To the design office,

We sell flying and imaging equipment from a catalogue to university labs, film courses and small survey and video firms. Many of them already own a DSLR and want it in the air. We need a folding hexacopter camera drone, 960 mm across opposite rotor centres, with a two-axis gimbal. We expect to build 200 a year.

The camera weighs up to 1 kg with its lens. Its body is about 150 mm wide and 120 mm high, the lens reaches 102 mm ahead of the body, and the tripod socket is 1/4-20 UNC, 6.5 mm deep. It must look straight down and 15° above the horizon, and keep the horizon level while the aircraft leans 20° either way. With the aircraft standing on a floor, nothing may touch that floor wherever the camera points. The operator needs the live picture on the ground.

Buyers have 22.2 V chargers, so please keep to that voltage. We want 12 minutes of hover with the camera on board, and we plan field charging on 870 W in hover. Full lift should be at least 1.5 times the flying weight. Ready to fly, it may weigh 8 kg at most. It flies in dry weather from tarmac and short grass, and must survive a 2.5 g landing on one leg.

Folded, with the batteries off, it goes into a van rack bay 1,500 mm long and 500 mm wide. Folding may need one small key at most, and a propeller must change with one spanner. Students will handle it, so the rotors must stay dead until someone beside the aircraft enables them.

We are a small metalworking shop. We do not cut carbon laminate, and our tumbler takes nothing longer than about 250 mm.

## Design

**What the email means in newtons and watt-hours**

The mass budget is 6.7 kg, camera included. At the 8 kg limit each rotor hovers at 8 × 9.81 / 6 = 13 N and must reach 20 N for the 1.5 lift ratio. I size for 24 N. A 2.5 g landing on one leg is reckoned at the estimated 7.3 kg, since the budget's 164 N would be 8% short: 7.3 × 9.81 × 2.5 = 179 N.

Twelve minutes at 870 W takes 174 Wh. Two 5 Ah packs at 22.2 V hold 222 Wh, of which 80% (178 Wh) is usable.

**Choices that shape the aircraft**

| Question | Taken | Also weighed | Why it loses |
|---|---|---|---|
| Folding | Two side arms fixed, four swing beside them | Six rigid arms | 1,290 × 1,161 mm over the propellers; the bay is 500 wide |
| | | Arms that hang down | About 400 mm below a hinge that stands 387 mm above the floor |
| Hub sheet | 1.9 mm 7075-T6 | 2 mm glass-epoxy | A third of the bending stiffness (E t³: 160 against 487) |
| Roll axis | Curved rail round the camera | Shaft behind the camera | It must stand more than 80 mm aft to clear the tilting camera, which then overhangs its bearing |
| Energy | Two packs | Three packs | Another 770 g takes the estimated 7.3 kg past 8 kg |

**Arms that fold past each other's motors**

The folding arms pivot 38 mm from the centre and swing 58.5°. A full 60° would bring neighbouring motor axes to 38 mm, and the bells are 45 mm across. At 58.5° the axes are 48.4 mm apart, which leaves 3.4 mm.

A knurled M4 screw, 18 mm proud of the battery deck, draws each arm's collar against the upper plate. It comes right out for folding and locks the folded arm through a second hole. The packs are off by then.

The arms are 25 × 23 mm carbon tube (section modulus 435 mm³). Full thrust gives 24 × 389 / 435 = 21 MPa at the collar.

The hub plates are weakest 63 mm ahead of centre, where windows leave about 220 mm of width in the two together. Two front rotors bend them with 2 × 24 × 353 = 16.9 N m. That is 16,900 / (220 × 1.9² / 6) = 128 MPa, a quarter of the yield, with no help from arms, posts or deck.

**Rotors**

Each 330 mm propeller sits directly on a 400 rpm/V outrunner. Neighbouring axes are 480 mm apart, so the tips clear by 150 mm. Hover needs about 12 N: 5,400 rpm and 0.24 N m, against 0.28 rated. Full thrust needs 0.48 N m at 7,700 rpm, the motor's peak.

The shaft slides in both bearings and only their outer rings are pressed, so the bell comes off by hand once its clip is removed.

**Legs set by the camera's worst pose**

Standing height follows from the gimbal. With the camera level, the cradle clears the floor by 50 mm. At the tilt stop, 92° down, the lens clears it by 28. At the roll stop of 27.2°, a cradle link clears it by 13.

The legs splay 15°, so the landing load acts 93 mm outside the pivot: 179 × 93 = 16.6 N m. The lock screw, 10 mm from the pivot, takes 1,660 N in double shear, or 95 MPa on M4.

**Holding the horizon**

| Axis | Needed (estimate) | Rated | Drive | Free speed |
|---|---|---|---|---|
| Roll | 0.37 N m | 2 N m | 32-tooth pinion on a 284-tooth sector | 97°/s |
| Tilt | 0.17 N m | 0.5 N m | 16:60 toothed belt | 229°/s |

Both servos stall at 0.65 N m. The horseshoe runs on eight ball-bearing rollers. The outer ones are pushed onto it in oversize holes and then tightened, which takes out the play. The camera sits above the tilt axis, so the servo must hold it; spare holes in the links lower the cross tube by 6.5 or 13 mm.

Six hollow silicone balls carry the head at an estimated 21 Hz. Hover shakes at 90 Hz, of which about 1 / ((90/21)² − 1) = 6% passes.

**Materials and processes at 200 a year**

| Pieces | Material | Process, and what it asks |
|---|---|---|
| Hub, deck, motor, carrier, head, horseshoe and seat plates | 7075-T6 | Routed flat from one sheet thickness; black anodised |
| Clamps, mounts, lugs, servo frame | 6061-T6 | Milled; split or open, so that cutters reach the bores |
| Motor bases and bells, leg sockets | 6061-T6 | Turned, then milled |
| Motor shafts; flux rings | 420 stainless; mild steel | Turned; shafts hardened and ground |
| Propellers | PA6-GF30 | Injection moulded, 600 of each hand |
| Rollers, roll sector | Acetal | Turned; routed and hobbed |
| Isolators, lead grommets | Silicone | Compression moulded on cores |
| Skid tees, controller cases, lens rest | PETG | Printed |

The horseshoe plates, 288 mm wide, are too long for the tumbler, so a chamfer mill breaks their edges. Carbon tubes, bearings, servos, wound stators, magnets, belt, speed controllers and packs are bought.

**Wires through the folds**

Three 16 AWG leads run inside each arm and pass between the lugs of the folding roots. Grommets grip them at the motor mount. The speed controllers lie on the upper plate, and a heavy-copper board under the hub feeds each through a 25 A fuse. The compass stands on a mast about 100 mm above the deck.

**Building and servicing it**

1. Build the motors and mount them on their arms.
2. Fit lugs, saddles, pivots, posts, rail hangers and power board to the lower plate.
3. Lay in the arms and close the hub with the upper plate.
4. Add controllers, deck and legs.
5. Hang the finished gimbal on its two rails; fit camera, packs and, last, propellers.

A motor lifts off with its plate after four screws, but its leads must be drawn back through the arm.

**Check against the email**

- 960 mm across rotors: met.
- 1 kg camera: carried; the screw engages 4.6 mm of the 6.5 mm socket.
- Tilt: met, 20° up and 90° down. Roll: met, 25° each way.
- Floor clearance: met, 13 mm at worst with the camera at its balance point, or about 8 with the cross tube in its lowest spare holes. Landing takes an estimated 5 mm of it, so on grass the camera should be level.
- 12 minutes and 870 W: **missed**. The 6.7 kg budget would give 12.3 minutes, but metal plates and wiring bring the estimate to 7.3 kg. That means about 990 W and 10.8 minutes. Before release, longer propellers must bring hover down to 870 W, on motors with a longer stator in the same 45 mm bell, since hover torque rises to at least 0.24 × 990 / 870 = 0.27 N m and the present motors are rated for 0.28. The propellers' length has to be found on a thrust stand, because it costs full lift and room when folded, and the 12 minutes, which 178 Wh then covers by only 2%, have to be flown.
- 22.2 V: met, but the safe joining of two packs is **missed**. They must be matched in charge before both are plugged in. If they are not, the fuller one drives a current into the other that can set it alight, so before release the power board must get an ideal diode for each pack. At full thrust six motors draw 6 × 21 = 126 A. Matched packs share it, 63 A to each diode, but a fuller pack gives more, up to all of it, and its XT90 bears only 90 A at peak, so even with diodes the packs must be matched for flight. Each diode's transistors, its cooling and its room on the board have to be worked out for 126 A. The model doesn't have these diodes yet, and it still has the present 330 mm propellers and the present motors.
- 8 kg: not shown yet. The estimated 7.3 kg leaves 0.7 kg, under a tenth, and the longer propellers, their motors and the diodes will take some of that. Their mass has to be added up before release, and the aircraft weighed.
- Lift: met with the present propellers at the motors' short-time peak, 144 N against 72 N, or 2.0; to be measured again with the longer ones.
- 2.5 g landing: to be tested on one leg, with 2.5 times the weight of the finished aircraft: 179 N at 7.3 kg, 196 N at 8 kg. The printed tee is the least certain piece.
- Rack bay: met, 1,290 × 434 mm with the present blades nearly along the arms, turned a few degrees by hand to clear one another. Longer propellers add their extra length to the 1,290, and whether they still clear one another is to be checked.
- One key: met; thumb screws on the arms, a 2.5 mm key for the legs.
- Propeller: met, one M6 nut.
- Rotors held dead: met by a switch on the flight controller that enables the motor signals.
- Live picture: a 5.8 GHz transmitter is fitted; range to be tested.
- Shop limits: met; no carbon laminate is cut.

There is no pan axis, so the aircraft turns to aim sideways. The packs have no cut-out, because one would drop the aircraft; the controller lands it on low voltage instead.

design.py (build123d, millimetres) builds the pieces and their assembly, and ends with product, the parts list, where each made piece names the folder of its shop programs. Its other words: bodies: what moves as one, the first standing still; joins: how the copies of a body hold; joints: a tree, each at 0 in the pose drawn; stops: copies that meet at the end of a range; couples: gears, screws, belts and cables; order: each copy with the way it comes from, and how far; show: about six seconds of the product at work; yearly: how many are made in a year; spec: the ratings, loads, sizes and flows of such a product; drives: what moves each axis; tools: tool points with their payload; balances: it walks, flies, swims or balances; harnesses: wires and cables with their ends, holds and runs, cut to length. Part 1 of 3:

FILE: design.py
"""Folding 960 mm camera hexacopter with a two-axis horseshoe gimbal. The nose points to -y."""
import math

from build123d import *


# ---- general
PLATE = 1.9
M2_5, M3, M4, M5, M6 = 2.5, 3, 4, 5, 6
CLEAR = {M2_5: 2.7, M3: 3.2, M4: 4.2}
BOND = 0.1  # play of a bonded seat
LEAD_IN = 0.3
TAPPED = 8.5  # depth of a blind M3 thread
SPLIT = 0.6  # closing gap between the halves of a clamp
SLIT = 1  # closing gap of a one-piece clamp
TAPE = 1  # double-sided foam tape
TIE_SLOT, TIE_BRIDGE = (5, 2.8), 7  # a pair of slots for a cable tie, and their distance

# ---- arms and hub
ROTOR_R, ARM_Z = 480, 387
ARM_ANGLES = [60 * k for k in range(6)]  # right, rear right, rear left, left, front left, front right
FOLDING = {1: 1, 2: -1, 4: 1, 5: -1}  # arm: the side on which its stop post stands
FOLD = 58.5
TUBE_D, TUBE_BORE, ARM_START, ARM_LENGTH = 25, 23, 46, 453
HUB_GAP, FITTING_H = 30, 29.7
LOWER_Z, UPPER_Z = ARM_Z - HUB_GAP / 2 - PLATE, ARM_Z + HUB_GAP / 2
HUB_TOP = UPPER_Z + PLATE
DECK_GAP = 25
DECK_Z = HUB_TOP + DECK_GAP
DECK_TOP = DECK_Z + PLATE
PIVOT_R, SLEEVE_D, PIVOT_BORE, SPACER_D = 38, 5, 5.1, 6
ROOT_W, ROOT_SEAT, ROOT_FORK, ROOT_NOSE, ROOT_CORNER = 30, 18, 20, 7, 6
COLLAR_R, COLLAR_T, LOCK_OFFSET, LOCK_EAR, PINCH_OFFSET, PINCH_SEAT = 87, 8, 19.5, 24, 16.3, 5
POST_R, POST_STUD = 101, 8
LOCK_D, LOCK_H, LOCK_THREAD, LOCK_TAPPED, LOCK_HOLLOW = 9.525, 45, 10, 10, (8, 40)  # the knurled lock screws stand 18 above the deck
CLAMP_XS, CLAMP_W, CLAMP_T, CLAMP_PITCH = (52, 98), 39, 8, 32
HUB_SIDE = [(106, 19), (99, 28)]
HUB_END = [(62, 88), (42, 102), (33, 103), (27, 99)]
HUB_EAR = [(84, 60), (94, 74), (94, 85), (68, 85)]
HUB_WINDOWS = [[(58, 30), (82, 30), (76, 45), (62, 45)], [(33, 56), (47, 62), (36, 70)]]
LEAD_WINDOW = [(13, 59), (22, 68), (21, 80), (14, 85)]
RING_OUT, RING_IN, RING_T, LOWER_OPENING = 84, 54, 2.66, 26
DECK_REAR, DECK_NOSE, DECK_NOTCH = 128, 110, (27, 96)
DECK_POSTS = [(92, -25), (-92, -25), (0, -94)]
DECK_SLOT_AT, DECK_SLOT = (-5, 44), (22, 9)  # passes the flight controller's plug

# ---- motor mount
MOUNT_L, MOUNT_W, MOUNT_H, MOUNT_END = 44, 40, 16, 3
MOUNT_KEEL, MOUNT_BEVEL, MOUNT_SEAT, MOUNT_BAY = 11, 6, 4, 24
MOUNT_PITCH = (37, 33)  # the plate's screws stand clear of the motor
MOUNT_FLUTE, MOUNT_CORNER = 9, 25.5  # where the top bevels end
MOUNT_TOP_BAYS, MOUNT_BOTTOM_BAYS = [(36, 9), (25, MOUNT_H)], [(36, 4.5), (28, 8.5), (17, 14)]  # width, depth
LEAD_Z, LEAD_PITCH, LEAD_HOLE = 5, 6.5, 5  # the leads loop into the outer end on all six arms, the fixed ones too
LEAD_BORE, LEAD_LIP = 2.8, (6.2, 0.8)  # grips an AWG16 silicone lead
TAIL_L, TAIL_W = 65, 26
MOTOR_Z = MOUNT_H + PLATE

# ---- 4012 outrunner
MOTOR_D, MOTOR_H, MOTOR_PCD, SHAFT_D = 45, 29, 25, 4
BASE_FLOOR, BASE_RIM, BASE_RIM_IN, BASE_NOTCH = 4.5, 7, 41, 14
BASE_VENT_R, BASE_VENT = 13.5, (10, 6)
TERMINAL_R, TERMINAL_Z, TERMINAL_PITCH = 16.5, 3.5, 3.2  # the leads leave through the base's floor, 2.5 below the flux ring
MOTOR_BEARING = (4, 9, 4, 5.6)  # 684: bore, outside, width, inner ring
BEARING_ZS, BEARING_SEAT = (3, 19), MOTOR_BEARING[1] - 0.01
STATOR_D, STATOR_BORE, STATOR_Z, STATOR_H, STATOR_SLOTS, POLES = 40, 13, 9, 12, 18, 24
STATOR_TOOTH, COIL_W = 2, 4
FLUX_BORE, FLUX_Z, BELL_Z, AIR_GAP = 42.6, 7.5, 23, 0.3
BASE_OUTSIDE = [(17, 0), (MOTOR_D / 2, BASE_FLOOR), (MOTOR_D / 2, BASE_RIM), (8, BASE_RIM), (8, STATOR_Z), (STATOR_BORE / 2 - 0.02, STATOR_Z), (STATOR_BORE / 2 - 0.02, BELL_Z)]
BASE_RECESS, BASE_PASSAGE = 16, 7.6
BELL_SPIGOT_Z, BELL_ROOF, BELL_RIM, BELL_CROWN, BELL_ROOM, BELL_HUB = 21.5, 24.5, 25, 24, 40.8, 5.4
BELL_VENTS, BELL_VENT_R, BELL_VENT = 6, 16, (12, 6)
SHAFT_Z, SHAFT_TOP, GROOVE_D, GROOVE_W, SHIM_T, CLIP_T = 0.6, 32, 3.2, 0.7, 0.5, 0.6  # for a DIN 6799 3.2 clip; the shim is picked to suit
SHAFT_JOURNAL = MOTOR_BEARING[0] - 0.01  # g6, to slide in both 684 bearings
ADAPTER_D, ADAPTER_H, ADAPTER_PCD, ADAPTER_SEAT, ADAPTER_PILOT, STUD_L, STUD_PLAIN = 20, 6.5, 13.4, 3.8, 3.5, 20.5, 7

# ---- 13 x 6.5 inch propeller
PROP_HUB_D, PROP_HUB_H, PROP_BORE, PROP_PITCH, PROP_EDGE = 14.5, 8, 6.1, 165, 0.8
BLADE = [(2, 13.4, 4.3), (12, 14.5, 4.3), (22, 17, 4.2), (36, 22.5, 3.9), (52, 29, 3.4), (67, 34, 2.9), (84, 36, 2.5), (102, 35, 2.2),
         (120, 31, 2), (137, 25, 1.7), (150, 19, 1.5), (159, 13, 1.3), (165, 7, 1.1)]  # radius, chord in plan, thickness
BLADE_ROOT, BLADE_FULL = 9, 52  # the twist grows between these radii
PROP_ANGLES = [0, 58, 130, 8, 60, 124]  # the hands alternate round the hub, so that the torques cancel
PROP_Z = MOTOR_H + ADAPTER_H

# ---- landing gear
LEG_X, LEG_Z, LEG_SPLAY, LEG_FOLD = CLAMP_XS[1], ARM_Z - 26, 15, 72
LUG_BASE, LUG_BLADE, LUG_L, LEG_LOCK, FORK_DEPTH, FORK_W, FORK_TIP = 4, 11, 40, 10, 15, 24, 4.7
LUG_SPAN, LUG_MARGIN, LUG_NOSE, LUG_WINDOW = CLAMP_XS[1] - CLAMP_XS[0], 7, 14, (-34, 24, 20)  # its foot lies under both clamps of the fixed arm
LUG_LOCK_HOLE = 4.1
SOCKET_D, SOCKET_NECK, SOCKET_SEAT, SOCKET_END = 29, 26, 21, 48
BUFFER_D, BUFFER_L, BUFFER_SEAT, BUFFER_BORE = 26, 28, 23, 9.7
LEG_LENGTH = (LEG_Z - BUFFER_D / 2) / math.cos(math.radians(LEG_SPLAY))
TEE_L, TEE_H, TEE_LUG, TEE_WALL, TEE_SEAT, TEE_WEB = 34, 38, 24, 2.5, 10, 7
TEE_KEEL = 1.8  # round under the sleeve: skids and buffers give 3.2 before the tee meets the ground
TEE_SCREWS = [(19, 22), (19, 32)]
STRUT_LENGTH = LEG_LENGTH - SOCKET_SEAT - TEE_SEAT
SKID_SLEEVE, SKID = (16, 14, 180), (10, 6, 424)  # outside, bore, length
BUSH_L, BUSH_COLLAR = 14, (17, 10)

# ---- payload rails and vibration mount
RAIL_X, RAIL_Z, RAIL_FRONT, RAIL = 77.5, LOWER_Z - 11.5, -175, (12, 10, 275)
HANGER_Y, HANGER_T, HANGER_D, HANGER_PITCH, GROMMET_D, HANGER_TAPPED = 79, 6, 21, 21, 15, 5
GIMBAL_Y = -99
RAIL_CLAMP_Y, RAIL_CLAMP_T, RAIL_CLAMP_DROP, RAIL_CLAMP_PITCH = 35, 7, 11.5, 19
CARRIER_TOP = RAIL_Z - RAIL_CLAMP_DROP
CARRIER_Z = CARRIER_TOP - PLATE
CARRIER_SHELF, CARRIER_TIES = (52, 88), [(47, 59), (-45, 47)]
ISOLATOR_H, ISOLATOR_NECK, ISOLATOR_BORE, ISOLATOR_LIP = 12, 12, 8, 1.8
ISOLATOR_BULGE, ISOLATOR_COLLAR = 2, 1
ISOLATORS = [(x, y) for x in (-51, 51) for y in (-30, 0, 30)]
FLOAT_Z, FLOAT_T = CARRIER_TOP + ISOLATOR_H, PLATE
HEAD_HANGER_X, HEAD_HANGER_T, HEAD_HANGER_PITCH, HEAD_SCREW_UP = 31, 6, 16, 176

# ---- roll stage; plate outlines are measured from the roll axis
ROLL_Z, ROLL_RANGE = RAIL_Z - 202.5, 27.2  # to the stops; the controller uses 25 of it
YOKE_IN, YOKE_OUT, YOKE_GAP, YOKE_SCREW_R, YOKE_STEP, YOKE_TIP = 120, 144, 30, 131, 25.4, 61
ROLL_STOP_ANGLE = 67  # a sleeve on these two screws meets the edge of the rear head plate
YOKE_ANGLES = sorted(s * a for s in (-1, 1) for a in (0.5 * YOKE_STEP, 1.5 * YOKE_STEP, ROLL_STOP_ANGLE, 3.5 * YOKE_STEP))
HEAD_GAP, HEAD_TOP, HEAD_CORNER, HEAD_EAR, HEAD_EAR_R, KEY_HOLE = 39, 181.5, (95, 138), (63, 90), 9.5, 3.5
HEAD_RECESSES, HEAD_RECESS_DEPTH = [(0, 141, 41, 26), (0, 160, 27, 34), (39, 161, 38, 11), (-47, 154, 15, 14)], 0.5
ROLLER_D, ROLLER_FLANGE_D, ROLLER_W, ROLLER_FLANGE, ROLLER_LIP, ROLLER_EYE = 16, 19, 5.6, 1.5, 1, 8.5
ROLLER_BEARING = (5, 10, 4, 6.6)  # MR105ZZ
AXLE_D, AXLE_L, AXLE_WASHER, AXLE_WASHER_BORE, HEAD_SPACER_D = 6.35, 28, 1.5, 5.1, 6.35
JOURNAL_D, JOURNAL_L = ROLLER_BEARING[0] - 0.02, ROLLER_BEARING[2] + AXLE_WASHER - 0.2
AXLE_SET = 3.8  # the outer rollers are pushed onto the horseshoe in these holes, then tightened
AXLES = [(YOKE_IN - ROLLER_D / 2, a) for a in (-35, 35)] + [(YOKE_OUT + ROLLER_D / 2, a) for a in (-30, 30)]
MODULE, SECTOR_TEETH, PINION_TEETH, BACKLASH = 1, 284, 32, 0.06
SECTOR_T, SECTOR_IN, SECTOR_SPAN, SECTOR_OFFSET = 5, 126, 41.2, 5
PINION_T, PINION_SEAT, PINION_HOLE, PINION_PCD = 7.5, 3, 6, 18
TIE_MOUNT, TIE_MOUNT_R, TIE_MOUNT_ANGLE = (12.5, 12.5, 3.2), 136, 79
ROLL_CENTRES = MODULE * (SECTOR_TEETH + PINION_TEETH) / 2

# ---- standard servo: 40 x 20 case, 25-tooth spline
SERVO_L, SERVO_W, SERVO_EARS, SERVO_EAR_T, SERVO_UP, SERVO_DOWN, SERVO_AXIS = 40.4, 20, 54.5, 2.5, 10, 26.7, 10.1
SERVO_MID = SERVO_AXIS - SERVO_L / 2
SERVO_HOLES = [(SERVO_MID + x, y) for x in (-24.75, 24.75) for y in (-5, 5)]
SERVO_COLLAR, SERVO_TOP, SPLINE_D, SPLINE_ROOT, SPLINE_TEETH = 11.6, 15.4, 5.9, 5.4, 25

# ---- tilt stage and cradle
TILT_Z, TILT_RANGE = ROLL_Z - 35.5, [-22, 92]  # to the stops; the controller uses -20 to 90
STOP_PIN, STOP_PIN_R, STOP_GROOVE = (4, 14), 13.5, (4.4, 3.5)  # a dowel in the servo frame runs in a groove of the pulley
BLOCK_X, BLOCK_T, BLOCK_SCREWS, BLOCK_FOOT, BLOCK_TOP, FRAME_TOP = 122, 6, (-9, 12), -13, 16, 79
CHEEK_L, CHEEK_T = 12, 13
TILT_BEARING, TILT_FLANGE = (5, 10, 4, 6.6), (11.6, 0.8)  # MF105ZZ
TILT_SEAT = TILT_BEARING[1] - 0.01
BELT_PITCH, BELT_W, BELT_TEETH, SMALL_TEETH, LARGE_TEETH, BELT_CENTRES = 2, 6, 79, 16, 60, 38.42  # GT2
BELT_X, BELT_LAND, BELT_BACK, BELT_GROOVE, GROOVE_SINK = 114.5, 0.254, 0.376, 1.25, 0.15
PULLEY_R = LARGE_TEETH * BELT_PITCH / (2 * math.pi) - BELT_LAND
PULLEY_FACE, PULLEY_HUB, PULLEY_PCD, HUB_NOSE, TILT_HUB = 7, 23, 16, 6.5, 12
LINK_X, LINK_T, LINK_DROP, LINK_TOP, LINK_HEAD_R, LINK_FOOT_R = 105, 2.28, 52, 5.5, 12, 18
LINK_STEPS = (0, 6.5, 13)  # the cross tube can be hung lower, to bring a camera's centre of mass to the tilt axis
HUB_L = BLOCK_X - TILT_FLANGE[1] - LINK_X - LINK_T
PULLEY_Z = BELT_X - PULLEY_FACE / 2 - LINK_X - LINK_T
PIN_NECK, PIN_HEAD, PIN_HEXAGON, PIN_PLAIN, PIN_L = (6.5, 3.2), (13, 4), (10, 3), 18, 27
PULLEY_FLANGE = (13, 0.61)
PLUG_L, PLUG_FLOOR, PLUG_BORE, PLUG_PITCH, PLUG_FLANGE = 15, 6, 19, 13, 1
CROSS_Z, CROSS_LENGTH = TILT_Z - LINK_DROP, 2 * (LINK_X - PLUG_FLANGE)
SEAT_CLAMP_X, SEAT_CLAMP_T, SEAT_RISE, SEAT_PITCH = 34, 6, 18.5, 32
SEAT_Z, SEAT_PAD_T = CROSS_Z + SEAT_RISE, 2
SEAT_SIZE, SEAT_Y, SEAT_TIE = (84, 88), 22, (30, 57)
CAMERA_Z = SEAT_Z + PLATE + SEAT_PAD_T
CAMERA_Y = 12  # the camera balances here, and its lens swings clear of the ground
LENS_X, LENS_UP, TRIPOD_Y, TRIPOD_D, TRIPOD_PITCH = 17, 55, 25, 6.35, 1.27  # 1/4-20 UNC tripod socket
KNOB, TRIPOD_L = (19, 6), 8.5
LENS_BARREL, REST_Y, REST_T, REST_FOOT = 38, -17, 9, 4
SENSOR_AT, SENSOR = (-14, SEAT_TIE[1]), (20, 14, 5)

# ---- supply and avionics
PACK, PACK_X, PACK_FRONT, PACK_PAD = (51, 150, 51), 69.5, -5, (46, 116, 3)  # the packs lie aft, to balance the gimbal
PACK_Y, PACK_Z = PACK_FRONT + PACK[1] / 2, DECK_TOP + PACK_PAD[2]
STRAP_YS, STRAP_W, STRAP_T = (30, 112), 16, 1.2
INLET_X, INLET_Y, INLET, INLET_PITCH, INLET_POLES, INLET_MOUTH, INLET_TAIL = 14, -72, (10, 21), 28, 11, 15, 9  # XT90
INLET_SPACER, INLET_WINDOW = (5, 20), (40, 19)  # the inlets stand on the upper plate, and the deck lifts off over them
INLET_Z = HUB_TOP + INLET_SPACER[1]
BALANCE_PLUG = (6, 20, 8)
PACK_PLUG_L = 16
MAST_Y, MAST_D, MAST_L, MAST_FLOOR = -48, 4, 90, 3
MAST_FOOT_D, MAST_FOOT_H, MAST_FOOT_FLANGE, MAST_PCD = 22, 12, 4, 16
MAST_CAP_H, MAST_CAP_SEAT, MAST_SCREW_UP = 19, 12, 3
MAST_CAP = [(4.7, 0), (4.7, 7), (7, 12), (15, MAST_CAP_H - 1.5), (15, MAST_CAP_H)]
MAST_CAP_Z = DECK_TOP + MAST_FLOOR + MAST_L - MAST_CAP_SEAT
GPS_D, GPS_H, GPS_Z = 42, 8, MAST_CAP_Z + MAST_CAP_H + TAPE
BOARD_T, POWER_GAP = 1.6, 6
POWER_Z = LOWER_Z - POWER_GAP
POWER_OUTLINE = [(21, -84), (33, -72), (33, 72), (21, 84)]
POWER_HOLES = [(28, 0), (-28, 0), (0, 42), (0, -50)]
CONTROL_BOARD, CONTROL_PITCH = (52, 40), (45, 33)
CASE, CASE_WALL, CASE_ROOF, CASE_SEAT, CASE_H, CASE_BOSS, CASE_PORT = (57, 45), 1.8, 1.4, 4.2, 14.6, 7, 37
CASE_SPLIT = CASE_SEAT + BOARD_T
SAFETY_SWITCH, SWITCH_WINDOW, STATUS_LAMP = (19, 0), 7.2, (19, -7)
FLIGHT_Y, GIMBAL_CASE_Y = 6, -42
ESC = (20, 43, 9)
ESC_AT = [(52, 34), (11, 56), (-11, 56), (-52, 34), (-78, -8), (78, -8)]  # the middle of each arm's phase end
RECEIVER_AT, RECEIVER = (2, 70), (22, 28, 9)
VIDEO_AT, VIDEO = (52, 68), (20, 30, 8)

# ---- sockets and their nets, from pin 1 on
PACK_VOLTS, ESC_AMPS, MOTOR_AMPS = 22.2, 9.5, 12.5
SERVO_AMPS, VIDEO_AMPS, RADIO_AMPS, SENSOR_AMPS, AVIONICS_AMPS, GIMBAL_AMPS = 2.5, 0.17, 0.06, 0.01, 0.3, 5.2  # with both servos stalled
GIMBAL_FEED_Y, INLET_PADS = -16, [(12, INLET_Y), (-12, INLET_Y)]
INLET_WIRES = [(s * INLET_POLES / 2, 3.4, 8) for s in (-1, 1)]  # y, hole and pad of each soldered wire
ESC_WIRES = [(-6.2, 2.3, 4), (-0.6, 2.3, 4), (3, 0.8, 1.6), (5.2, 0.8, 1.6)]
ESC_PADS = [(6.4 * k, 73) for k in (1.5, 0.5, -0.5, -1.5, -2.5, 2.5)]
SOCKET_AT = {"hub": -5, "gps": 10, "receiver": 12, "feed": 7.5, "roll": -11.5, "tilt": -11, "cradle": 2, "video": 13}  # along the controllers' edges
HUB_NETS = ["+5V", "GND", "VSENSE", "M1", "M2", "M3", "M4", "M5", "M6", "ROLL_CMD", "TILT_CMD", "GND"]
GPS_NETS, RECEIVER_NETS = ["GPS_5V", "GND", "GPS_TX", "GPS_RX", "SCL", "SDA"], ["RADIO_5V", "GND", "RADIO_RX"]
GIMBAL_NETS, VIDEO_NETS = ["+6V", "GND", "+6V", "GND", "ROLL_CMD", "TILT_CMD"], ["VIDEO_6V", "GND", "VIDEO"]
ROLL_NETS, TILT_NETS, CRADLE_NETS = ["ROLL_6V", "GND", "ROLL_PWM"], ["TILT_6V", "GND", "TILT_PWM"], ["+3V3", "GND", "SCL", "SDA", "VIDEO", "GND"]

BASE = (Align.CENTER, Align.CENTER, Align.MIN)


def polar(r, angle):
    return r * math.cos(math.radians(angle)), r * math.sin(math.radians(angle))


def on_arc(r, angle):
    """A point of the horseshoe, by its angle from the crown."""
    return polar(r, 90 - angle)


def swung(x, y, angle):
    c, s = polar(1, angle)
    return x * c - y * s, x * s + y * c


def beside_arms(along, across):
    """The same place at each of the four folding arms."""
    return [swung(along, side * across, ARM_ANGLES[k]) for k, side in FOLDING.items()]


def grid(x, y):
    return [(i * x / 2, j * y / 2) for i in (-1, 1) for j in (-1, 1)]


def ring_of(pcd, count, start=0):
    return [polar(pcd / 2, start + 360 / count * k) for k in range(count)]


def both_sides(half):
    """An outline from its right half."""
    return half + [(-x, y) for x, y in reversed(half) if x]


def both_ends(quarter):
    return [(x, -y) for x, y in reversed(quarter)] + quarter


PIVOTS = beside_arms(PIVOT_R, 0)
LOCKS = beside_arms(COLLAR_R, LOCK_OFFSET)
FOLDED_LOCK = swung(COLLAR_R - PIVOT_R, LOCK_OFFSET, -FOLD)
FOLDED_LOCKS = beside_arms(PIVOT_R + FOLDED_LOCK[0], FOLDED_LOCK[1])
POSTS = beside_arms(POST_R, (TUBE_D + SPACER_D) / 2)
COLLAR_HEEL = PIVOTS[0][1] + polar(COLLAR_R - COLLAR_T / 2 - PIVOT_R, ARM_ANGLES[1] - FOLD)[1] - TUBE_D / 2  # meets the fixed arm when folded
CLAMP_HOLES = [(s * x, j * CLAMP_PITCH / 2) for s in (1, -1) for x in CLAMP_XS for j in (-1, 1)]
LUG_HOLES = [(x - LEG_X, y) for x, y in CLAMP_HOLES[:4]]
HANGERS = grid(2 * RAIL_X, 2 * HANGER_Y)
HANGER_HOLES = [(x + s * HANGER_PITCH / 2, y) for x, y in HANGERS for s in (-1, 1)]
RAIL_CLAMPS = grid(2 * RAIL_X, 2 * RAIL_CLAMP_Y)
RAIL_CLAMP_HOLES = [(x + s * RAIL_CLAMP_PITCH / 2, y) for x, y in RAIL_CLAMPS for s in (-1, 1)]
MOUNT_HOLES, MOTOR_HOLES, ADAPTER_HOLES = grid(*MOUNT_PITCH), ring_of(MOTOR_PCD, 4, 45), ring_of(ADAPTER_PCD, 3)
MAST_HOLES, PULLEY_HOLES, PINION_HOLES = ring_of(MAST_PCD, 3, 270), ring_of(PULLEY_PCD, 3, 30), ring_of(PINION_PCD, 6)
INLETS = [(INLET_X, INLET_Y), (-INLET_X, INLET_Y)]
INLET_HOLES = [(x, y + s * INLET_PITCH / 2) for x, y in INLETS for s in (-1, 1)]
YOKE_HOLES = [on_arc(YOKE_SCREW_R, a) for a in YOKE_ANGLES]
SECTOR_HOLES, SPACER_HOLES = YOKE_HOLES[2:6], [YOKE_HOLES[k] for k in (1, 6, 7)]
BLOCK_HOLES = [(s * (BLOCK_X + BLOCK_T / 2), TILT_Z - ROLL_Z + y) for s in (-1, 1) for y in BLOCK_SCREWS]
AXLE_HOLES = [on_arc(*axle) for axle in AXLES]
HEAD_HOLES = both_sides([HEAD_CORNER, (HEAD_HANGER_X, HEAD_SCREW_UP)])
FLOAT_HOLES, SEAT_HOLES = grid(2 * HEAD_HANGER_X, HEAD_HANGER_PITCH), grid(2 * SEAT_CLAMP_X, SEAT_PITCH)


# ---------------------------------------------------------------- sketches
def outline(points, radius=0.0):
    """A polygon, with rounded corners."""
    area = sum(a[0] * b[1] - b[0] * a[1] for a, b in zip(points, points[1:] + points[:1]))
    with BuildSketch() as sketch:
        Polygon(*(points if area > 0 else points[::-1]), align=None)
        if radius:
            fillet(sketch.vertices(), radius)
    return sketch.sketch


def section(points):
    """The half section (r, z) of a turned piece."""
    return Plane.XZ * outline(points)


def octagon(across, radius=3):
    return outline(ring_of(across / math.cos(math.pi / 8), 8, 22.5), radius)


def holes(d, places):
    with BuildSketch() as sketch:
        with Locations(*places):
            Circle(d / 2)
    return sketch.sketch


def tie_slots(places, angle=0):
    """Two slots with a bridge between them; the cable runs along the angle."""
    with BuildSketch() as sketch:
        with Locations(*[Pos(*place) * Rot(0, 0, angle) for place in places]):
            with GridLocations(0, TIE_BRIDGE, 1, 2):
                SlotOverall(*TIE_SLOT)
    return sketch.sketch


def hub_windows(lead_sides):
    with BuildSketch() as sketch:
        for i, j in grid(2, 2):
            for window in HUB_WINDOWS:
                add(outline([(i * x, j * y) for x, y in window], 2.5))
        for j in lead_sides:
            add(outline(both_sides([(x, j * y) for x, y in LEAD_WINDOW]), 3))
        with GridLocations(sum(CLAMP_XS), 0, 2, 1):
            SlotOverall(13, 6, rotation=90)
    return sketch.sketch


def ring_openings():
    """The way up for the motor leads, with holes and slots for their ties."""
    with BuildSketch() as sketch:
        add(octagon(RING_IN))
        add(holes(5, grid(60, 38)))
        with PolarLocations((RING_OUT + RING_IN) / 4, 4):
            SlotOverall(20, 5, rotation=90)
    return sketch.sketch


def tooth_gap(teeth):
    """One gap of a 20 degree involute wheel, on the x axis."""
    pitch_r, pressure = MODULE * teeth / 2, math.radians(20)
    base_r, root_r = pitch_r * math.cos(pressure), pitch_r - 1.25 * MODULE

    def flank(r, side):
        roll = math.acos(min(base_r / r, 1))
        half = (math.pi * MODULE / 2 + BACKLASH) / (2 * pitch_r) + math.tan(roll) - roll - math.tan(pressure) + pressure
        return polar(r, side * math.degrees(half))

    low, high = max(base_r, root_r), pitch_r + 1.2 * MODULE
    with BuildSketch() as sketch:
        with BuildLine():
            for side in (-1, 1):
                ThreePointArc(flank(low, side), flank(pitch_r, side), flank(high, side))
                if low > root_r:
                    Line(flank(root_r, side), flank(low, side))
            Line(flank(root_r, -1), flank(root_r, 1))
            Line(flank(high, -1), flank(high, 1))
        make_face()
    return sketch.sketch


SPLINE = [polar((SPLINE_ROOT if k % 2 else SPLINE_D) / 2, 180 / SPLINE_TEETH * k) for k in range(2 * SPLINE_TEETH)]


def mouths(builder, d):
    """The rims of the bores of that diameter."""
    return builder.edges().filter_by(GeomType.CIRCLE).filter_by(lambda e: abs(2 * e.radius - d) < 0.001)


def tube(d, bore, length):
    with BuildPart() as part:
        with BuildSketch():
            Circle(d / 2)
            if bore:
                Circle(bore / 2, mode=Mode.SUBTRACT)
        extrude(amount=length)
    return part.part


def block(size, radius=1.5):
    with BuildPart() as part:
        with BuildSketch():
            RectangleRounded(size[0], size[1], radius)
        extrude(amount=size[2])
    return part.part


# ---------------------------------------------------------------- hub
def make_lower_plate():
    with BuildPart() as part:
        with BuildSketch():
            add(outline(both_sides(both_ends(HUB_SIDE + HUB_EAR + HUB_END)), 3))
            add(octagon(LOWER_OPENING), mode=Mode.SUBTRACT)
            add(hub_windows((-1, 1)), mode=Mode.SUBTRACT)
            add(holes(CLEAR[M3], PIVOTS + POSTS + CLAMP_HOLES + HANGER_HOLES + POWER_HOLES), mode=Mode.SUBTRACT)
        extrude(amount=PLATE)
    return part.part


def make_upper_plate():
    with BuildPart() as part:
        with BuildSketch():
            add(outline(both_sides(both_ends(HUB_SIDE + HUB_EAR[:1] + HUB_END)), 3))
            add(ring_openings(), mode=Mode.SUBTRACT)
            add(hub_windows((1,)), mode=Mode.SUBTRACT)
            with Locations((0, INLET_Y)):
                RectangleRounded(*INLET_WINDOW, 3, mode=Mode.SUBTRACT)
            add(holes(CLEAR[M3], PIVOTS + POSTS + CLAMP_HOLES + DECK_POSTS), mode=Mode.SUBTRACT)
            add(holes(CLEAR[M4], LOCKS + FOLDED_LOCKS), mode=Mode.SUBTRACT)
            add(holes(CLEAR[M2_5], INLET_HOLES), mode=Mode.SUBTRACT)
        extrude(amount=PLATE)
    return part.part


def make_centre_ring():
    with BuildPart() as part:
        with BuildSketch():
            add(octagon(RING_OUT, 6))
            add(ring_openings(), mode=Mode.SUBTRACT)
            add(holes(CLEAR[M3] + 0.2, PIVOTS), mode=Mode.SUBTRACT)
        extrude(amount=RING_T)
    return part.part


def make_battery_deck():
    edge, strap_x = PACK_X + PACK[0] / 2, PACK_X - PACK[0] / 2 - 1.5
    front = [(x, -y) for x, y in reversed(HUB_SIDE + HUB_EAR + HUB_END + [(17, 99), (9, DECK_NOSE)])]
    rear = [(HUB_SIDE[0][0], 8), (edge, 16), (edge, DECK_REAR), (DECK_NOTCH[0] + 6, DECK_REAR), DECK_NOTCH]
    with BuildPart() as part:
        with BuildSketch():
            add(outline(both_sides(front + rear), 3))
            add(holes(CLEAR[M3], POSTS + DECK_POSTS), mode=Mode.SUBTRACT)
            add(holes(CLEAR[M2_5], [(x, MAST_Y + y) for x, y in MAST_HOLES]), mode=Mode.SUBTRACT)
            add(holes(LOCK_D + 1, LOCKS + [(x, y) for x, y in FOLDED_LOCKS if y < 0]), mode=Mode.SUBTRACT)  # folded, the rear lock screws stand in the windows
            with Locations(DECK_SLOT_AT):
                SlotOverall(*DECK_SLOT, mode=Mode.SUBTRACT)
            with Locations(*INLETS):
                RectangleRounded(INLET[0] + 0.6, INLET[1] + 0.6, 1.5, mode=Mode.SUBTRACT)
            with Locations(*[(s * strap_x, y) for s in (-1, 1) for y in STRAP_YS]):
                SlotOverall(STRAP_W + 5, 3, rotation=90, mode=Mode.SUBTRACT)
            with Locations((-PACK_X, PACK_Y + 5), (PACK_X, PACK_Y + 5)):
                RectangleRounded(28, 56, 6, mode=Mode.SUBTRACT)
        extrude(amount=PLATE)
    return part.part


def clamp_half(hole):
    """Half of a fixed arm's clamp; the tube runs along z."""
    with BuildPart() as part:
        with BuildSketch():
            add(outline(both_sides([(CLAMP_W / 2, SPLIT / 2), (CLAMP_W / 2, HUB_GAP / 2)])))
            Circle(TUBE_D / 2, mode=Mode.SUBTRACT)
        extrude(amount=CLAMP_T / 2, both=True)
        with Locations(Plane.XZ):
            with GridLocations(CLAMP_PITCH, 0, 2, 1):
                Hole(hole / 2)
    return part.part


def make_arm_clamp():
    return clamp_half(CLEAR[M3])


def make_arm_saddle():
    """Tapped right through: the leg lug is screwed to it from below, the clamp from above."""
    return clamp_half(M3)


def make_root_fitting():
    """The forked socket of a folding arm: the pivot is z, the tube leaves along x, the wires pass between the lugs."""
    seat = ARM_START - PIVOT_R
    with BuildPart() as part:
        with BuildSketch(Plane.YZ.offset(-ROOT_NOSE)) as end:
            Rectangle(ROOT_W, FITTING_H)
            chamfer(end.vertices(), ROOT_CORNER)
        extrude(amount=ROOT_NOSE + seat + ROOT_SEAT)
        with BuildSketch() as plan:
            add(outline(both_ends([(-ROOT_NOSE, 4), (seat, ROOT_W / 2), (seat + ROOT_SEAT, ROOT_W / 2)])))
            fillet(plan.vertices().group_by(Axis.X)[0], 5)
        extrude(amount=HUB_GAP, both=True, mode=Mode.INTERSECT)
        with Locations((seat, 0, 0)):
            Box(ROOT_W, 2 * ROOT_W, ROOT_FORK, align=(Align.MAX, Align.CENTER, Align.CENTER), mode=Mode.SUBTRACT)
        with BuildSketch(Plane.YZ.offset(seat)):
            Circle((TUBE_D + BOND) / 2)
        extrude(amount=ROOT_SEAT, mode=Mode.SUBTRACT)
        Hole(PIVOT_BORE / 2)
        chamfer(mouths(part, TUBE_D + BOND).sort_by(Axis.X)[-1], LEAD_IN)
    return part.part


def make_pivot_sleeve():
    return pillar(SLEEVE_D, HUB_GAP)


def make_lock_collar():
    """Pinched on a folding arm (along z): the ear is tapped for the lock screw, the heel ends the fold."""
    half = FITTING_H / 2
    with BuildPart() as part:
        with BuildSketch():
            add(outline([(LOCK_EAR, -half), (LOCK_EAR, half), (-COLLAR_HEEL, half), (-COLLAR_HEEL, -7), (-8, -half)], 1))
            Circle(TUBE_D / 2, mode=Mode.SUBTRACT)
            Rectangle(TUBE_D, SLIT, align=(Align.MAX, Align.CENTER), mode=Mode.SUBTRACT)
        extrude(amount=COLLAR_T / 2, both=True)
        with Locations(*[Plane((LOCK_OFFSET, s * half, 0), z_dir=(0, s, 0)) for s in (-1, 1)]):
            Hole(M4 / 2, LOCK_TAPPED)
        with Locations(Plane((-PINCH_OFFSET, half, 0), z_dir=(0, 1, 0))):
            CounterBoreHole(CLEAR[M2_5] / 2, 2.5, half - PINCH_SEAT, half)
            Hole(M2_5 / 2)
    return part.part


LOCK_NOSE = [(M4 / 2 - 0.6, -LOCK_THREAD), (M4 / 2, 0.6 - LOCK_THREAD), (M4 / 2, 0), (LOCK_D / 2 - 0.5, 0), (LOCK_D / 2, 0.5)]


def make_arm_lock_screw():
    """A tall, hollow thumb screw: its shoulder bears on the upper plate."""
    with BuildPart() as part:
        revolve(section([(0, -LOCK_THREAD), *LOCK_NOSE, (LOCK_D / 2, LOCK_H), (0, LOCK_H)]))
        with Locations((0, 0, LOCK_H)):
            Hole(LOCK_HOLLOW[0] / 2, LOCK_HOLLOW[1])
    return part.part


# ---------------------------------------------------------------- motor mount
def tube_seat():
    """The room of the 25 mm arm tube in a motor mount."""
    with BuildPart() as part:
        with BuildSketch(Plane.YZ.offset(MOUNT_L / 2 - MOUNT_END)):
            Circle(TUBE_D / 2)
        extrude(amount=-MOUNT_L)
    return part.part


def mount_bay(width, depth):
    return block((MOUNT_BAY, width, depth), 3.5)


def make_mount_top():
    low = MOUNT_H - MOUNT_BEVEL
    with BuildPart() as part:
        with BuildSketch(Plane.XY.offset(SPLIT / 2)):
            RectangleRounded(MOUNT_L, MOUNT_W, 1.5)
        extrude(amount=MOUNT_H - SPLIT / 2)
        for y in (-MOUNT_W / 2, MOUNT_W / 2):  # bevels, which leave a boss for each screw
            with BuildSketch(Plane.YZ):
                add(outline([(y, low), (y + MOUNT_BEVEL, MOUNT_H), (y - MOUNT_BEVEL, MOUNT_H)]))
            extrude(amount=MOUNT_FLUTE, both=True, mode=Mode.SUBTRACT)
            with Locations(*[(x, y, low) for x in (-MOUNT_CORNER, -MOUNT_FLUTE, MOUNT_FLUTE, MOUNT_CORNER)]):
                Cone(0, MOUNT_BEVEL, MOUNT_BEVEL, align=BASE, mode=Mode.SUBTRACT)
        add(tube_seat(), mode=Mode.SUBTRACT)
        for width, depth in MOUNT_TOP_BAYS:
            add(mount_bay(width, depth), mode=Mode.SUBTRACT)
        with Locations(*MOUNT_HOLES):
            Hole(M2_5 / 2)
        with BuildSketch(Plane.YZ.offset(MOUNT_L / 2)):
            add(holes(LEAD_HOLE, [(k * LEAD_PITCH, LEAD_Z) for k in (-1, 0, 1)]))
        extrude(amount=-MOUNT_END, mode=Mode.SUBTRACT)
    return part.part


def make_mount_bottom():
    """Built keel up."""
    with BuildPart() as part:
        with BuildSketch(Plane.XY.offset(SPLIT / 2)):
            RectangleRounded(MOUNT_L, MOUNT_W, 1.5)
        extrude(amount=MOUNT_H - SPLIT / 2)
        with BuildSketch(Plane.YZ):
            add(outline(both_sides([(MOUNT_W / 2 + MOUNT_H - MOUNT_KEEL, 0), (MOUNT_W / 2 - MOUNT_KEEL, MOUNT_H)])))
        extrude(amount=MOUNT_L, both=True, mode=Mode.INTERSECT)
        add(tube_seat(), mode=Mode.SUBTRACT)
        for width, depth in MOUNT_BOTTOM_BAYS:
            add(mount_bay(width, depth), mode=Mode.SUBTRACT)
        with Locations(*[(x, y, MOUNT_H) for x, y in MOUNT_HOLES]):
            CounterBoreHole(CLEAR[M2_5] / 2, 2.4, MOUNT_H - MOUNT_SEAT)
    return part.part


def make_lead_grommet():
    lip, half = LEAD_LIP[0] / 2, MOUNT_END / 2
    with BuildPart() as part:
        revolve(section(both_ends([(LEAD_HOLE / 2, half), (lip, half), (lip - 0.3, half + LEAD_LIP[1]), (LEAD_BORE / 2, half + LEAD_LIP[1])])))
    return part.part


def make_motor_plate():
    with BuildPart() as part:
        with BuildSketch():
            add(outline(both_ends([(MOUNT_L / 2, MOUNT_W / 2), (-MOUNT_L / 2, MOUNT_W / 2), (-MOUNT_L / 2 - 6, TAIL_W / 2 - 2),
                                   (10 - TAIL_L, TAIL_W / 2 - 2), (7 - TAIL_L, TAIL_W / 2), (-TAIL_L, TAIL_W / 2)]), 3))
            Circle(5, mode=Mode.SUBTRACT)
            add(holes(CLEAR[M3], MOTOR_HOLES), mode=Mode.SUBTRACT)  # motor face: 4 x M3 on a 25 circle
            add(holes(CLEAR[M2_5], MOUNT_HOLES), mode=Mode.SUBTRACT)
            with Locations((20 - TAIL_L, 0)):
                with GridLocations(0, 9.5, 1, 2):
                    SlotOverall(27, 5, mode=Mode.SUBTRACT)
        extrude(amount=PLATE)
    return part.part


# ---------------------------------------------------------------- motor and propeller
def seat(d, mouth, floor, below):
    """A bore from its lead-in down to its shoulder, which ends at the diameter below."""
    return [(d / 2 + LEAD_IN, mouth), (d / 2, mouth + math.copysign(LEAD_IN, floor - mouth)), (d / 2, floor), (below / 2, floor)]


BASE_UPPER_SEAT = seat(BEARING_SEAT, BELL_Z, BEARING_ZS[1], BASE_PASSAGE)
BASE_LOWER_SEAT = [(BASE_RECESS / 2, 0), (BASE_RECESS / 2, BEARING_ZS[0])] + seat(BEARING_SEAT, BEARING_ZS[0], BEARING_ZS[0] + MOTOR_BEARING[2], BASE_PASSAGE)


def make_motor_base():
    with BuildPart() as part:
        revolve(section(BASE_OUTSIDE + BASE_UPPER_SEAT + BASE_LOWER_SEAT[::-1]))
        with BuildSketch(Plane.XY.offset(BASE_FLOOR)):  # room for the coils; the notches let air in and the leads out
            Circle(BASE_RIM_IN / 2)
            with PolarLocations(MOTOR_D / 2, 4):
                Rectangle(10, BASE_NOTCH)
            Circle(BASE_OUTSIDE[3][0], mode=Mode.SUBTRACT)
        extrude(amount=BASE_RIM - BASE_FLOOR, mode=Mode.SUBTRACT)
        with BuildSketch():
            with PolarLocations(BASE_VENT_R, 4):
                SlotOverall(*BASE_VENT, rotation=90)
            with Locations((BASE_VENT_R, 0)):  # one vent runs out to the rim, for the leads
                Rectangle(MOTOR_D / 2, BASE_VENT[0], align=(Align.MIN, Align.CENTER))
            add(holes(M3, MOTOR_HOLES))
        extrude(amount=BASE_FLOOR, mode=Mode.SUBTRACT)
    return part.part


def make_stator_core():
    with BuildPart() as part:
        with BuildSketch(Plane.XY.offset(STATOR_Z)):
            Circle(STATOR_D / 2)
            Circle(STATOR_D / 2 - 1.4, mode=Mode.SUBTRACT)
            with PolarLocations(STATOR_D / 2, STATOR_SLOTS, 180 / STATOR_SLOTS):
                Rectangle(5, 2, mode=Mode.SUBTRACT)
            with PolarLocations(14, STATOR_SLOTS):
                Rectangle(10, STATOR_TOOTH)
            Circle(10)
            Circle(STATOR_BORE / 2, mode=Mode.SUBTRACT)
        extrude(amount=STATOR_H)
    return part.part


def make_stator_winding():
    with BuildPart() as part:
        with Locations((0, 0, STATOR_Z + STATOR_H / 2)):
            with PolarLocations(14.9, STATOR_SLOTS):
                Box(6.6, COIL_W, STATOR_H + 4.4)
                Box(7, STATOR_TOOTH, STATOR_H, mode=Mode.SUBTRACT)
        with BuildSketch(Plane.XY.offset(STATOR_Z - 3.6)):  # the links between the coils
            Circle(17)
            Circle(14.5, mode=Mode.SUBTRACT)
        extrude(amount=1.6)
        with Locations((TERMINAL_R, 0, TERMINAL_Z + 0.4)):  # the three sleeved ends
            Box(2.5, 3 * TERMINAL_PITCH - 0.4, 3.8, align=(Align.MAX, Align.CENTER, Align.CENTER))
    return part.part


def make_magnet_ring():
    with BuildPart() as part:
        with BuildSketch(Plane.XY.offset(BELL_SPIGOT_Z)):
            Circle(FLUX_BORE / 2 - 0.02)
            Circle(STATOR_D / 2 + AIR_GAP, mode=Mode.SUBTRACT)
            with PolarLocations(STATOR_D / 2, POLES):
                Rectangle(2.2, 1.6, mode=Mode.SUBTRACT)
        extrude(amount=-STATOR_H - 1)
    return part.part


def make_flux_ring():
    return tube(MOTOR_D, FLUX_BORE, BELL_Z - FLUX_Z)


BELL_OUTSIDE = [(FLUX_BORE / 2 - 0.02, BELL_SPIGOT_Z), (FLUX_BORE / 2 - 0.02, BELL_Z), (MOTOR_D / 2, BELL_Z), (MOTOR_D / 2, BELL_RIM), (BELL_CROWN / 2, MOTOR_H)]


def make_motor_bell():
    inside = [(SHAFT_D / 2 - 0.015, MOTOR_H), (SHAFT_D / 2 - 0.015, BELL_Z), (BELL_HUB / 2, BELL_Z), (BELL_HUB / 2, BELL_ROOF),
              (BELL_ROOM / 2, BELL_ROOF), (BELL_ROOM / 2, BELL_SPIGOT_Z)]
    with BuildPart() as part:
        revolve(section(BELL_OUTSIDE + inside))
        with BuildSketch(Plane.XY.offset(BELL_ROOF)):
            with PolarLocations(BELL_VENT_R, BELL_VENTS):
                SlotOverall(*BELL_VENT, rotation=90)
            add(holes(M2_5, ADAPTER_HOLES))
        extrude(amount=MOTOR_H - BELL_ROOF, mode=Mode.SUBTRACT)
    return part.part


GROOVE_Z = BEARING_ZS[0] - SHIM_T - CLIP_T


def make_motor_shaft():
    """Its head is pressed into the bell; the journal below slides in both bearings."""
    r, head, groove = SHAFT_JOURNAL / 2, SHAFT_D / 2, GROOVE_D / 2
    with BuildPart() as part:
        revolve(section([(0, SHAFT_Z), (r - LEAD_IN, SHAFT_Z), (r, SHAFT_Z + LEAD_IN), (r, GROOVE_Z), (groove, GROOVE_Z), (groove, GROOVE_Z + GROOVE_W),
                         (r, GROOVE_Z + GROOVE_W), (r, BELL_Z), (head, BELL_Z),
                         (head, SHAFT_TOP - LEAD_IN), (head - LEAD_IN, SHAFT_TOP), (0, SHAFT_TOP)]))
    return part.part


ADAPTER_OUTSIDE = [(ADAPTER_D / 2, 0), (ADAPTER_D / 2, ADAPTER_H - 0.5), (ADAPTER_D / 2 - 0.5, ADAPTER_H), (M6 / 2, ADAPTER_H),
                   (M6 / 2, ADAPTER_H + STUD_L - 0.7), (M6 / 2 - 0.7, ADAPTER_H + STUD_L)]


def make_propeller_adapter():
    with BuildPart() as part:
        revolve(section([(0, 0), *ADAPTER_OUTSIDE, (0, ADAPTER_H + STUD_L)]))
        Cylinder(SHAFT_D / 2 + 0.02, ADAPTER_PILOT, align=BASE, mode=Mode.SUBTRACT)  # centres on the motor shaft
        with Locations(*[(x, y, ADAPTER_H) for x, y in ADAPTER_HOLES]):
            CounterBoreHole(CLEAR[M2_5] / 2, 2.4, ADAPTER_H - ADAPTER_SEAT)
    return part.part


def blade_station(r, chord):
    """Leading edge and slope of a blade's chord at radius r, and how far its twist has grown."""
    t = min(max((r - BLADE_ROOT) / (BLADE_FULL - BLADE_ROOT), 0), 1)
    grown = t * (2 - t)
    return chord * (0.5 - 0.12 * grown), grown * PROP_PITCH / (2 * math.pi * max(r, BLADE_FULL)), grown

def blade_section(r, chord, thickness, hand):
    """An aerofoil, oval at the root and flat beneath further out."""
    lead, slope, grown = blade_station(r, chord)
    under = 0.5 * (1 - grown)
    upper, lower = [], []
    for u in (0, 0.06, 0.16, 0.32, 0.55, 0.8, 1):
        y = lead - u * chord
        swell = (thickness - PROP_EDGE) * math.sin(math.pi * u ** 0.65)
        upper.append((hand * y, slope * y + PROP_EDGE / 2 + (1 - under) * swell))
        lower.append((hand * y, slope * y - PROP_EDGE / 2 - under * swell))
    with BuildSketch(Plane.YZ.offset(r)) as sketch:
        with BuildLine():
            Spline(*upper)
            Line(upper[-1], lower[-1])
            Spline(*lower[::-1])
            Line(lower[0], upper[0])
        make_face()
    return sketch.sketch


def propeller(hand):
    """hand 1 lifts when it turns counter-clockwise, seen from above."""
    r, h = PROP_HUB_D / 2, PROP_HUB_H / 2
    with BuildPart() as part:
        blade = loft([blade_section(*row, hand) for row in BLADE])
        add(blade.rotate(Axis.Z, 180))
        revolve(section([(0, -h), (r - 0.15, -h), (r, 0), (r - 0.15, h), (0, h)]))
        Hole(PROP_BORE / 2)
    return part.part


def make_propeller_ccw():
    return propeller(1)


def make_propeller_cw():
    return propeller(-1)


# ---------------------------------------------------------------- landing gear
LUG_LOCKS = [swung(0, -LEG_LOCK, LEG_SPLAY + fold) for fold in (0, LEG_FOLD)]  # the lock screw holds the leg down or folded


def make_leg_lug():
    """The origin is the leg's pivot; the fork's floor stops on the blade's end."""
    top = LOWER_Z - LEG_Z
    with BuildPart() as part:
        with BuildSketch(Plane.XY.offset(top)):
            add(outline(both_ends([(LUG_NOSE, LUG_L / 2), (-LUG_SPAN - LUG_MARGIN, LUG_L / 2)]), 4))
            with Locations((LUG_WINDOW[0], 0)):
                RectangleRounded(*LUG_WINDOW[1:], 7, mode=Mode.SUBTRACT)
            add(holes(CLEAR[M3], LUG_HOLES), mode=Mode.SUBTRACT)
        extrude(amount=-LUG_BASE)
        with BuildSketch(Plane.XZ):
            add(outline([(LUG_NOSE, top), (-LUG_MARGIN, top), (-LUG_MARGIN, -8), swung(-LUG_MARGIN, -FORK_DEPTH, LEG_SPLAY), swung(0, -FORK_DEPTH, LEG_SPLAY),
                         (10, -10), (LUG_NOSE, -3.5)]))
            Circle(M4 / 2 + 0.015, mode=Mode.SUBTRACT)
            add(holes(LUG_LOCK_HOLE, LUG_LOCKS), mode=Mode.SUBTRACT)
        extrude(amount=LUG_BLADE / 2, both=True)
    return part.part


SOCKET_OUTSIDE = [(SOCKET_D / 2, -SOCKET_END), (SOCKET_D / 2, -FORK_DEPTH - 4), (SOCKET_NECK / 2, -FORK_DEPTH), (SOCKET_NECK / 2, FORK_TIP)]
SOCKET_INSIDE = seat(TUBE_D + BOND, -SOCKET_END, -SOCKET_SEAT, TUBE_BORE - 3)


def make_leg_socket():
    """The origin is the leg's pivot; the strut leaves along -z."""
    with BuildPart() as part:
        revolve(section([(0, -FORK_DEPTH), (0, -SOCKET_SEAT), *SOCKET_INSIDE[::-1], *SOCKET_OUTSIDE[:3]]))
        with BuildSketch(Plane.XZ) as cheek:
            add(outline(both_sides([(FORK_TIP, -FORK_DEPTH), (FORK_TIP, FORK_TIP)])))
            fillet(cheek.vertices().group_by(Axis.Y)[-1], FORK_TIP - 0.1)
        extrude(amount=FORK_W / 2, both=True)
        with Locations((0, 0, -FORK_DEPTH)):
            Box(SOCKET_D, LUG_BLADE + 0.2, SOCKET_D, align=BASE, mode=Mode.SUBTRACT)
        with BuildSketch(Plane.XZ):
            Circle(M4 / 2 - 0.01)
            add(holes(M4, [(0, -LEG_LOCK)]))
        extrude(amount=FORK_W, both=True, mode=Mode.SUBTRACT)
        with BuildSketch(Plane.XZ):
            add(holes(CLEAR[M4], [(0, -LEG_LOCK)]))
        extrude(amount=FORK_W, mode=Mode.SUBTRACT)
    return part.part


def make_tee():
    """The sleeve is bonded in along y; the strut comes down z into a socket that is slit at the back."""
    r, keel = TUBE_D / 2 + TEE_WALL, SKID_SLEEVE[0] / 2 + TEE_KEEL
    with BuildPart() as part:
        revolve(section([(0, -keel - 1), (r - 5, -keel - 1), (r, -2), (r, TEE_H), (0, TEE_H)]))
        with BuildSketch(Plane.XZ):
            Circle(keel)
            add(outline(both_sides([polar(keel, -28), (r + 1, TEE_SEAT - 1), (r + 1, 2 * TEE_H)])))
        extrude(amount=TUBE_D, both=True, mode=Mode.INTERSECT)
        with BuildSketch(Plane.YZ):
            add(outline([(r - 4, 4), (TEE_LUG, TEE_SEAT + 6), (TEE_LUG, TEE_H), (r - 4, TEE_H)]))
            add(holes(CLEAR[M3] + 0.2, TEE_SCREWS), mode=Mode.SUBTRACT)
        extrude(amount=TEE_WEB, both=True)
        Cylinder(keel, TEE_L, rotation=(90, 0, 0))
        with Locations((0, 0, TEE_H)):
            Hole(TUBE_D / 2, TEE_H - TEE_SEAT)
        Cylinder((SKID_SLEEVE[0] + BOND) / 2, 2 * TUBE_D, rotation=(90, 0, 0), mode=Mode.SUBTRACT)
        with Locations((0, 0, TEE_SEAT + TEE_WALL)):
            Box(1.5 * SLIT, TUBE_D, TEE_H, align=(Align.CENTER, Align.MIN, Align.MIN), mode=Mode.SUBTRACT)
    return part.part


BUSH_OUTSIDE = [(BUSH_COLLAR[0] / 2, -BUSH_COLLAR[1]), (BUSH_COLLAR[0] / 2, 0), ((SKID_SLEEVE[1] - BOND) / 2, 0),
                ((SKID_SLEEVE[1] - BOND) / 2, BUSH_L - 0.5), ((SKID_SLEEVE[1] - BOND) / 2 - 0.5, BUSH_L)]


def make_skid_bush():
    bore = (SKID[0] + BOND) / 2
    with BuildPart() as part:
        revolve(section([(bore, -BUSH_COLLAR[1]), *BUSH_OUTSIDE, (bore, BUSH_L)]))
    return part.part


def make_skid_buffer():
    r, bore, waist = BUFFER_D / 2, BUFFER_BORE / 2, BUFFER_L / 2
    with BuildPart() as part:
        revolve(section([(bore, 0), (r - 4, 0), (r, 5), (r, waist - 3), (r - 3, waist - 1.5), (r - 3, waist + 1.5), (r, waist + 3), (r, BUFFER_L - 4),
                         (r - 3.5, BUFFER_L), (0, BUFFER_L), (0, BUFFER_SEAT), (bore, BUFFER_SEAT)]))
        fillet(part.edges().filter_by(GeomType.CIRCLE).filter_by(lambda e: e.radius > r - 0.1), 1.5)
    return part.part


# ---------------------------------------------------------------- rails and vibration mount
def make_rail_hanger():
    top, foot = LOWER_Z - RAIL_Z, HANGER_PITCH / 2 + 3.5
    with BuildPart() as part:
        with BuildSketch() as face:
            add(outline(both_sides([(HANGER_D / 2, -HANGER_D / 2), (HANGER_D / 2, 1.5), (foot, 4.5), (foot, top)])))
            fillet(face.vertices().group_by(Axis.Y)[1], 3)
            fillet(face.vertices().group_by(Axis.Y)[0], HANGER_D / 2 - 0.2)
            Circle(GROMMET_D / 2, mode=Mode.SUBTRACT)
        extrude(amount=HANGER_T / 2, both=True)
        with Locations(*[Plane((s * HANGER_PITCH / 2, top, 0), z_dir=(0, 1, 0)) for s in (-1, 1)]):
            Hole(M3 / 2, HANGER_TAPPED)
    return part.part


def make_rail_grommet():
    lip, half = GROMMET_D / 2 + 1.5, HANGER_T / 2
    with BuildPart() as part:
        revolve(section(both_ends([(lip, half + 1.5), (lip, half), (GROMMET_D / 2, half)][::-1] + [(RAIL[0] / 2 - 0.1, half + 1.5)])))
    return part.part


def tube_clamp(bore, rise, pitch, thickness, wall):
    """A slit ring under a flat foot (at y = rise). The screw at +x crosses the slit, so that it also pinches the tube."""
    half, r = pitch / 2 + 3.5, bore / 2 + wall
    with BuildPart() as part:
        with BuildSketch() as face:
            add(outline(both_sides([(r * 0.45, -r), (half, -6), (half, rise)])))
            fillet(face.vertices().filter_by(lambda v: v.Y < 0), 4)
            Circle(bore / 2, mode=Mode.SUBTRACT)
            Rectangle(2 * half, SLIT, align=(Align.MIN, Align.CENTER), mode=Mode.SUBTRACT)
        extrude(amount=thickness / 2, both=True)
        with Locations(Plane((-pitch / 2, rise, 0), z_dir=(0, 1, 0))):
            Hole(M3 / 2, TAPPED)
        with Locations(Plane((pitch / 2, rise, 0), z_dir=(0, 1, 0))):
            Hole(CLEAR[M3] / 2, rise)
            Hole(M3 / 2)
    return part.part


def make_rail_clamp():
    return tube_clamp(RAIL[0], RAIL_CLAMP_DROP, RAIL_CLAMP_PITCH, RAIL_CLAMP_T, 2)


def make_carrier_plate():
    x, y = RAIL_X + RAIL_CLAMP_PITCH / 2 + 5, RAIL_CLAMP_Y + 6
    half = [(x, -y), (x, 12 - y), (62, 19 - y), (62, y - 19), (x, y - 12), (x, y), (CARRIER_SHELF[0], y + 4), (CARRIER_SHELF[0], 70), (26, CARRIER_SHELF[1])]
    with BuildPart() as part:
        with BuildSketch():
            add(outline(both_sides(half), 4))
            RectangleRounded(80, 52, 5, mode=Mode.SUBTRACT)
            add(holes(ISOLATOR_NECK, ISOLATORS), mode=Mode.SUBTRACT)
            add(holes(CLEAR[M3], RAIL_CLAMP_HOLES), mode=Mode.SUBTRACT)
            add(tie_slots(CARRIER_TIES), mode=Mode.SUBTRACT)
        extrude(amount=PLATE)
    return part.part


def isolator_barrel(d, low, high):
    """A rod that swells between the two plates."""
    r, foot, shoulder = d / 2, ISOLATOR_COLLAR, ISOLATOR_H - ISOLATOR_COLLAR
    with BuildPart() as part:
        with BuildSketch(Plane.XZ):
            with BuildLine():
                Polyline((r, foot), (r, low), (0, low), (0, high), (r, high), (r, shoulder))
                ThreePointArc((r, shoulder), (r + ISOLATOR_BULGE, ISOLATOR_H / 2), (r, foot))
            make_face()
        revolve()
    return part.part


def make_isolator():
    """A hollow ball that buttons into the carrier below and the floating plate above. In 40 Shore A, six carry the gimbal at 21 Hz."""
    lip, low, high = ISOLATOR_NECK / 2 + 1.5, -PLATE, ISOLATOR_H + FLOAT_T
    with BuildPart() as part:
        add(isolator_barrel(ISOLATOR_NECK, low - ISOLATOR_LIP, high + ISOLATOR_LIP))
        for face, rise in ((low, -ISOLATOR_LIP), (0, ISOLATOR_COLLAR), (ISOLATOR_H, -ISOLATOR_COLLAR), (high, ISOLATOR_LIP)):
            revolve(section([(0, face), (lip, face), (lip - 0.7, face + rise), (0, face + rise)]))
        add(isolator_barrel(ISOLATOR_BORE, low - ISOLATOR_LIP, high + ISOLATOR_LIP), mode=Mode.SUBTRACT)
    return part.part


def make_floating_plate():
    with BuildPart() as part:
        with BuildSketch():
            add(outline(both_sides(both_ends([(61, 40), (41, 40), (38, 13)])), 5))
            add(holes(ISOLATOR_NECK, ISOLATORS), mode=Mode.SUBTRACT)
            add(holes(CLEAR[M3] + 0.2, FLOAT_HOLES), mode=Mode.SUBTRACT)
            SlotOverall(40, 12, mode=Mode.SUBTRACT)
        extrude(amount=FLOAT_T)
    return part.part


HEAD_HANGER_H = FLOAT_Z - ROLL_Z - HEAD_SCREW_UP


def make_head_hanger():
    """Stands between the head plates, whose screws lie on x, and reaches up to the floating plate."""
    with BuildPart() as part:
        with BuildSketch():
            add(outline(both_sides([(HEAD_GAP / 2, -4.5), (HEAD_GAP / 2, 6), (12, HEAD_HANGER_H)])))
            with Locations((0, 8)):
                RectangleRounded(17, 16, 4, mode=Mode.SUBTRACT)
        extrude(amount=HEAD_HANGER_T / 2, both=True)
        for s in (-1, 1):
            with Locations(Plane((s * HEAD_GAP / 2, 0, 0), z_dir=(s, 0, 0)), Plane((s * HEAD_HANGER_PITCH / 2, HEAD_HANGER_H, 0), z_dir=(0, 1, 0))):
                Hole(M3 / 2, TAPPED)
    return part.part


# ---------------------------------------------------------------- roll stage
def head_outline():
    (ex, ey), arch = HEAD_EAR, YOKE_IN + 0.5
    ear = [(ex + dx, ey + dy) for dx, dy in (polar(HEAD_EAR_R, a) for a in (185, 260, 325))]
    with BuildSketch() as sketch:
        with BuildLine():
            ThreePointArc(on_arc(arch, 1.7), on_arc(arch, 13), on_arc(arch, 25.5))
            Line(on_arc(arch, 25.5), ear[0])
            ThreePointArc(*ear)
            Polyline(ear[2], (104, 140), (90, 149))
            ThreePointArc((90, 149), (69, 161), (52, HEAD_TOP))
            Polyline((52, HEAD_TOP), (0, HEAD_TOP), (0, arch + 4), on_arc(arch, 1.7))  # the notch marks level
        make_face()
        mirror(about=Plane.YZ)
        fillet(sketch.vertices().filter_by(lambda v: v.Y > ey + HEAD_EAR_R and abs(v.X) > 10), 3)
        fillet(sketch.vertices().filter_by(lambda v: abs(v.X) < 0.1 and v.Y < HEAD_TOP - 1), 1.3)
        add(holes(CLEAR[M3], AXLE_HOLES[:2] + HEAD_HOLES), mode=Mode.SUBTRACT)
        add(holes(AXLE_SET, AXLE_HOLES[2:]), mode=Mode.SUBTRACT)
        add(holes(KEY_HOLE, both_sides([on_arc(YOKE_SCREW_R, YOKE_STEP)])), mode=Mode.SUBTRACT)  # a key reaches the horseshoe's screws
    return sketch.sketch


def make_head_front_plate():
    with BuildPart() as part:
        extrude(head_outline(), amount=PLATE, dir=(0, 0, 1))
        with Locations(*both_sides([YOKE_HOLES[5]])):
            Hole(KEY_HOLE / 2)
        with BuildSketch(Plane.XY.offset(PLATE)):
            for x, y, w, h in HEAD_RECESSES:
                with Locations((x, y)):
                    RectangleRounded(w, h, 3)
        extrude(amount=-HEAD_RECESS_DEPTH, mode=Mode.SUBTRACT)
    return part.part


def servo_window():
    """The opening for a standard servo, its output at the origin."""
    with BuildSketch() as sketch:
        with Locations((SERVO_MID, 0)):
            RectangleRounded(SERVO_L + 1.4, SERVO_W + 0.6, 1.7)
    return sketch.sketch
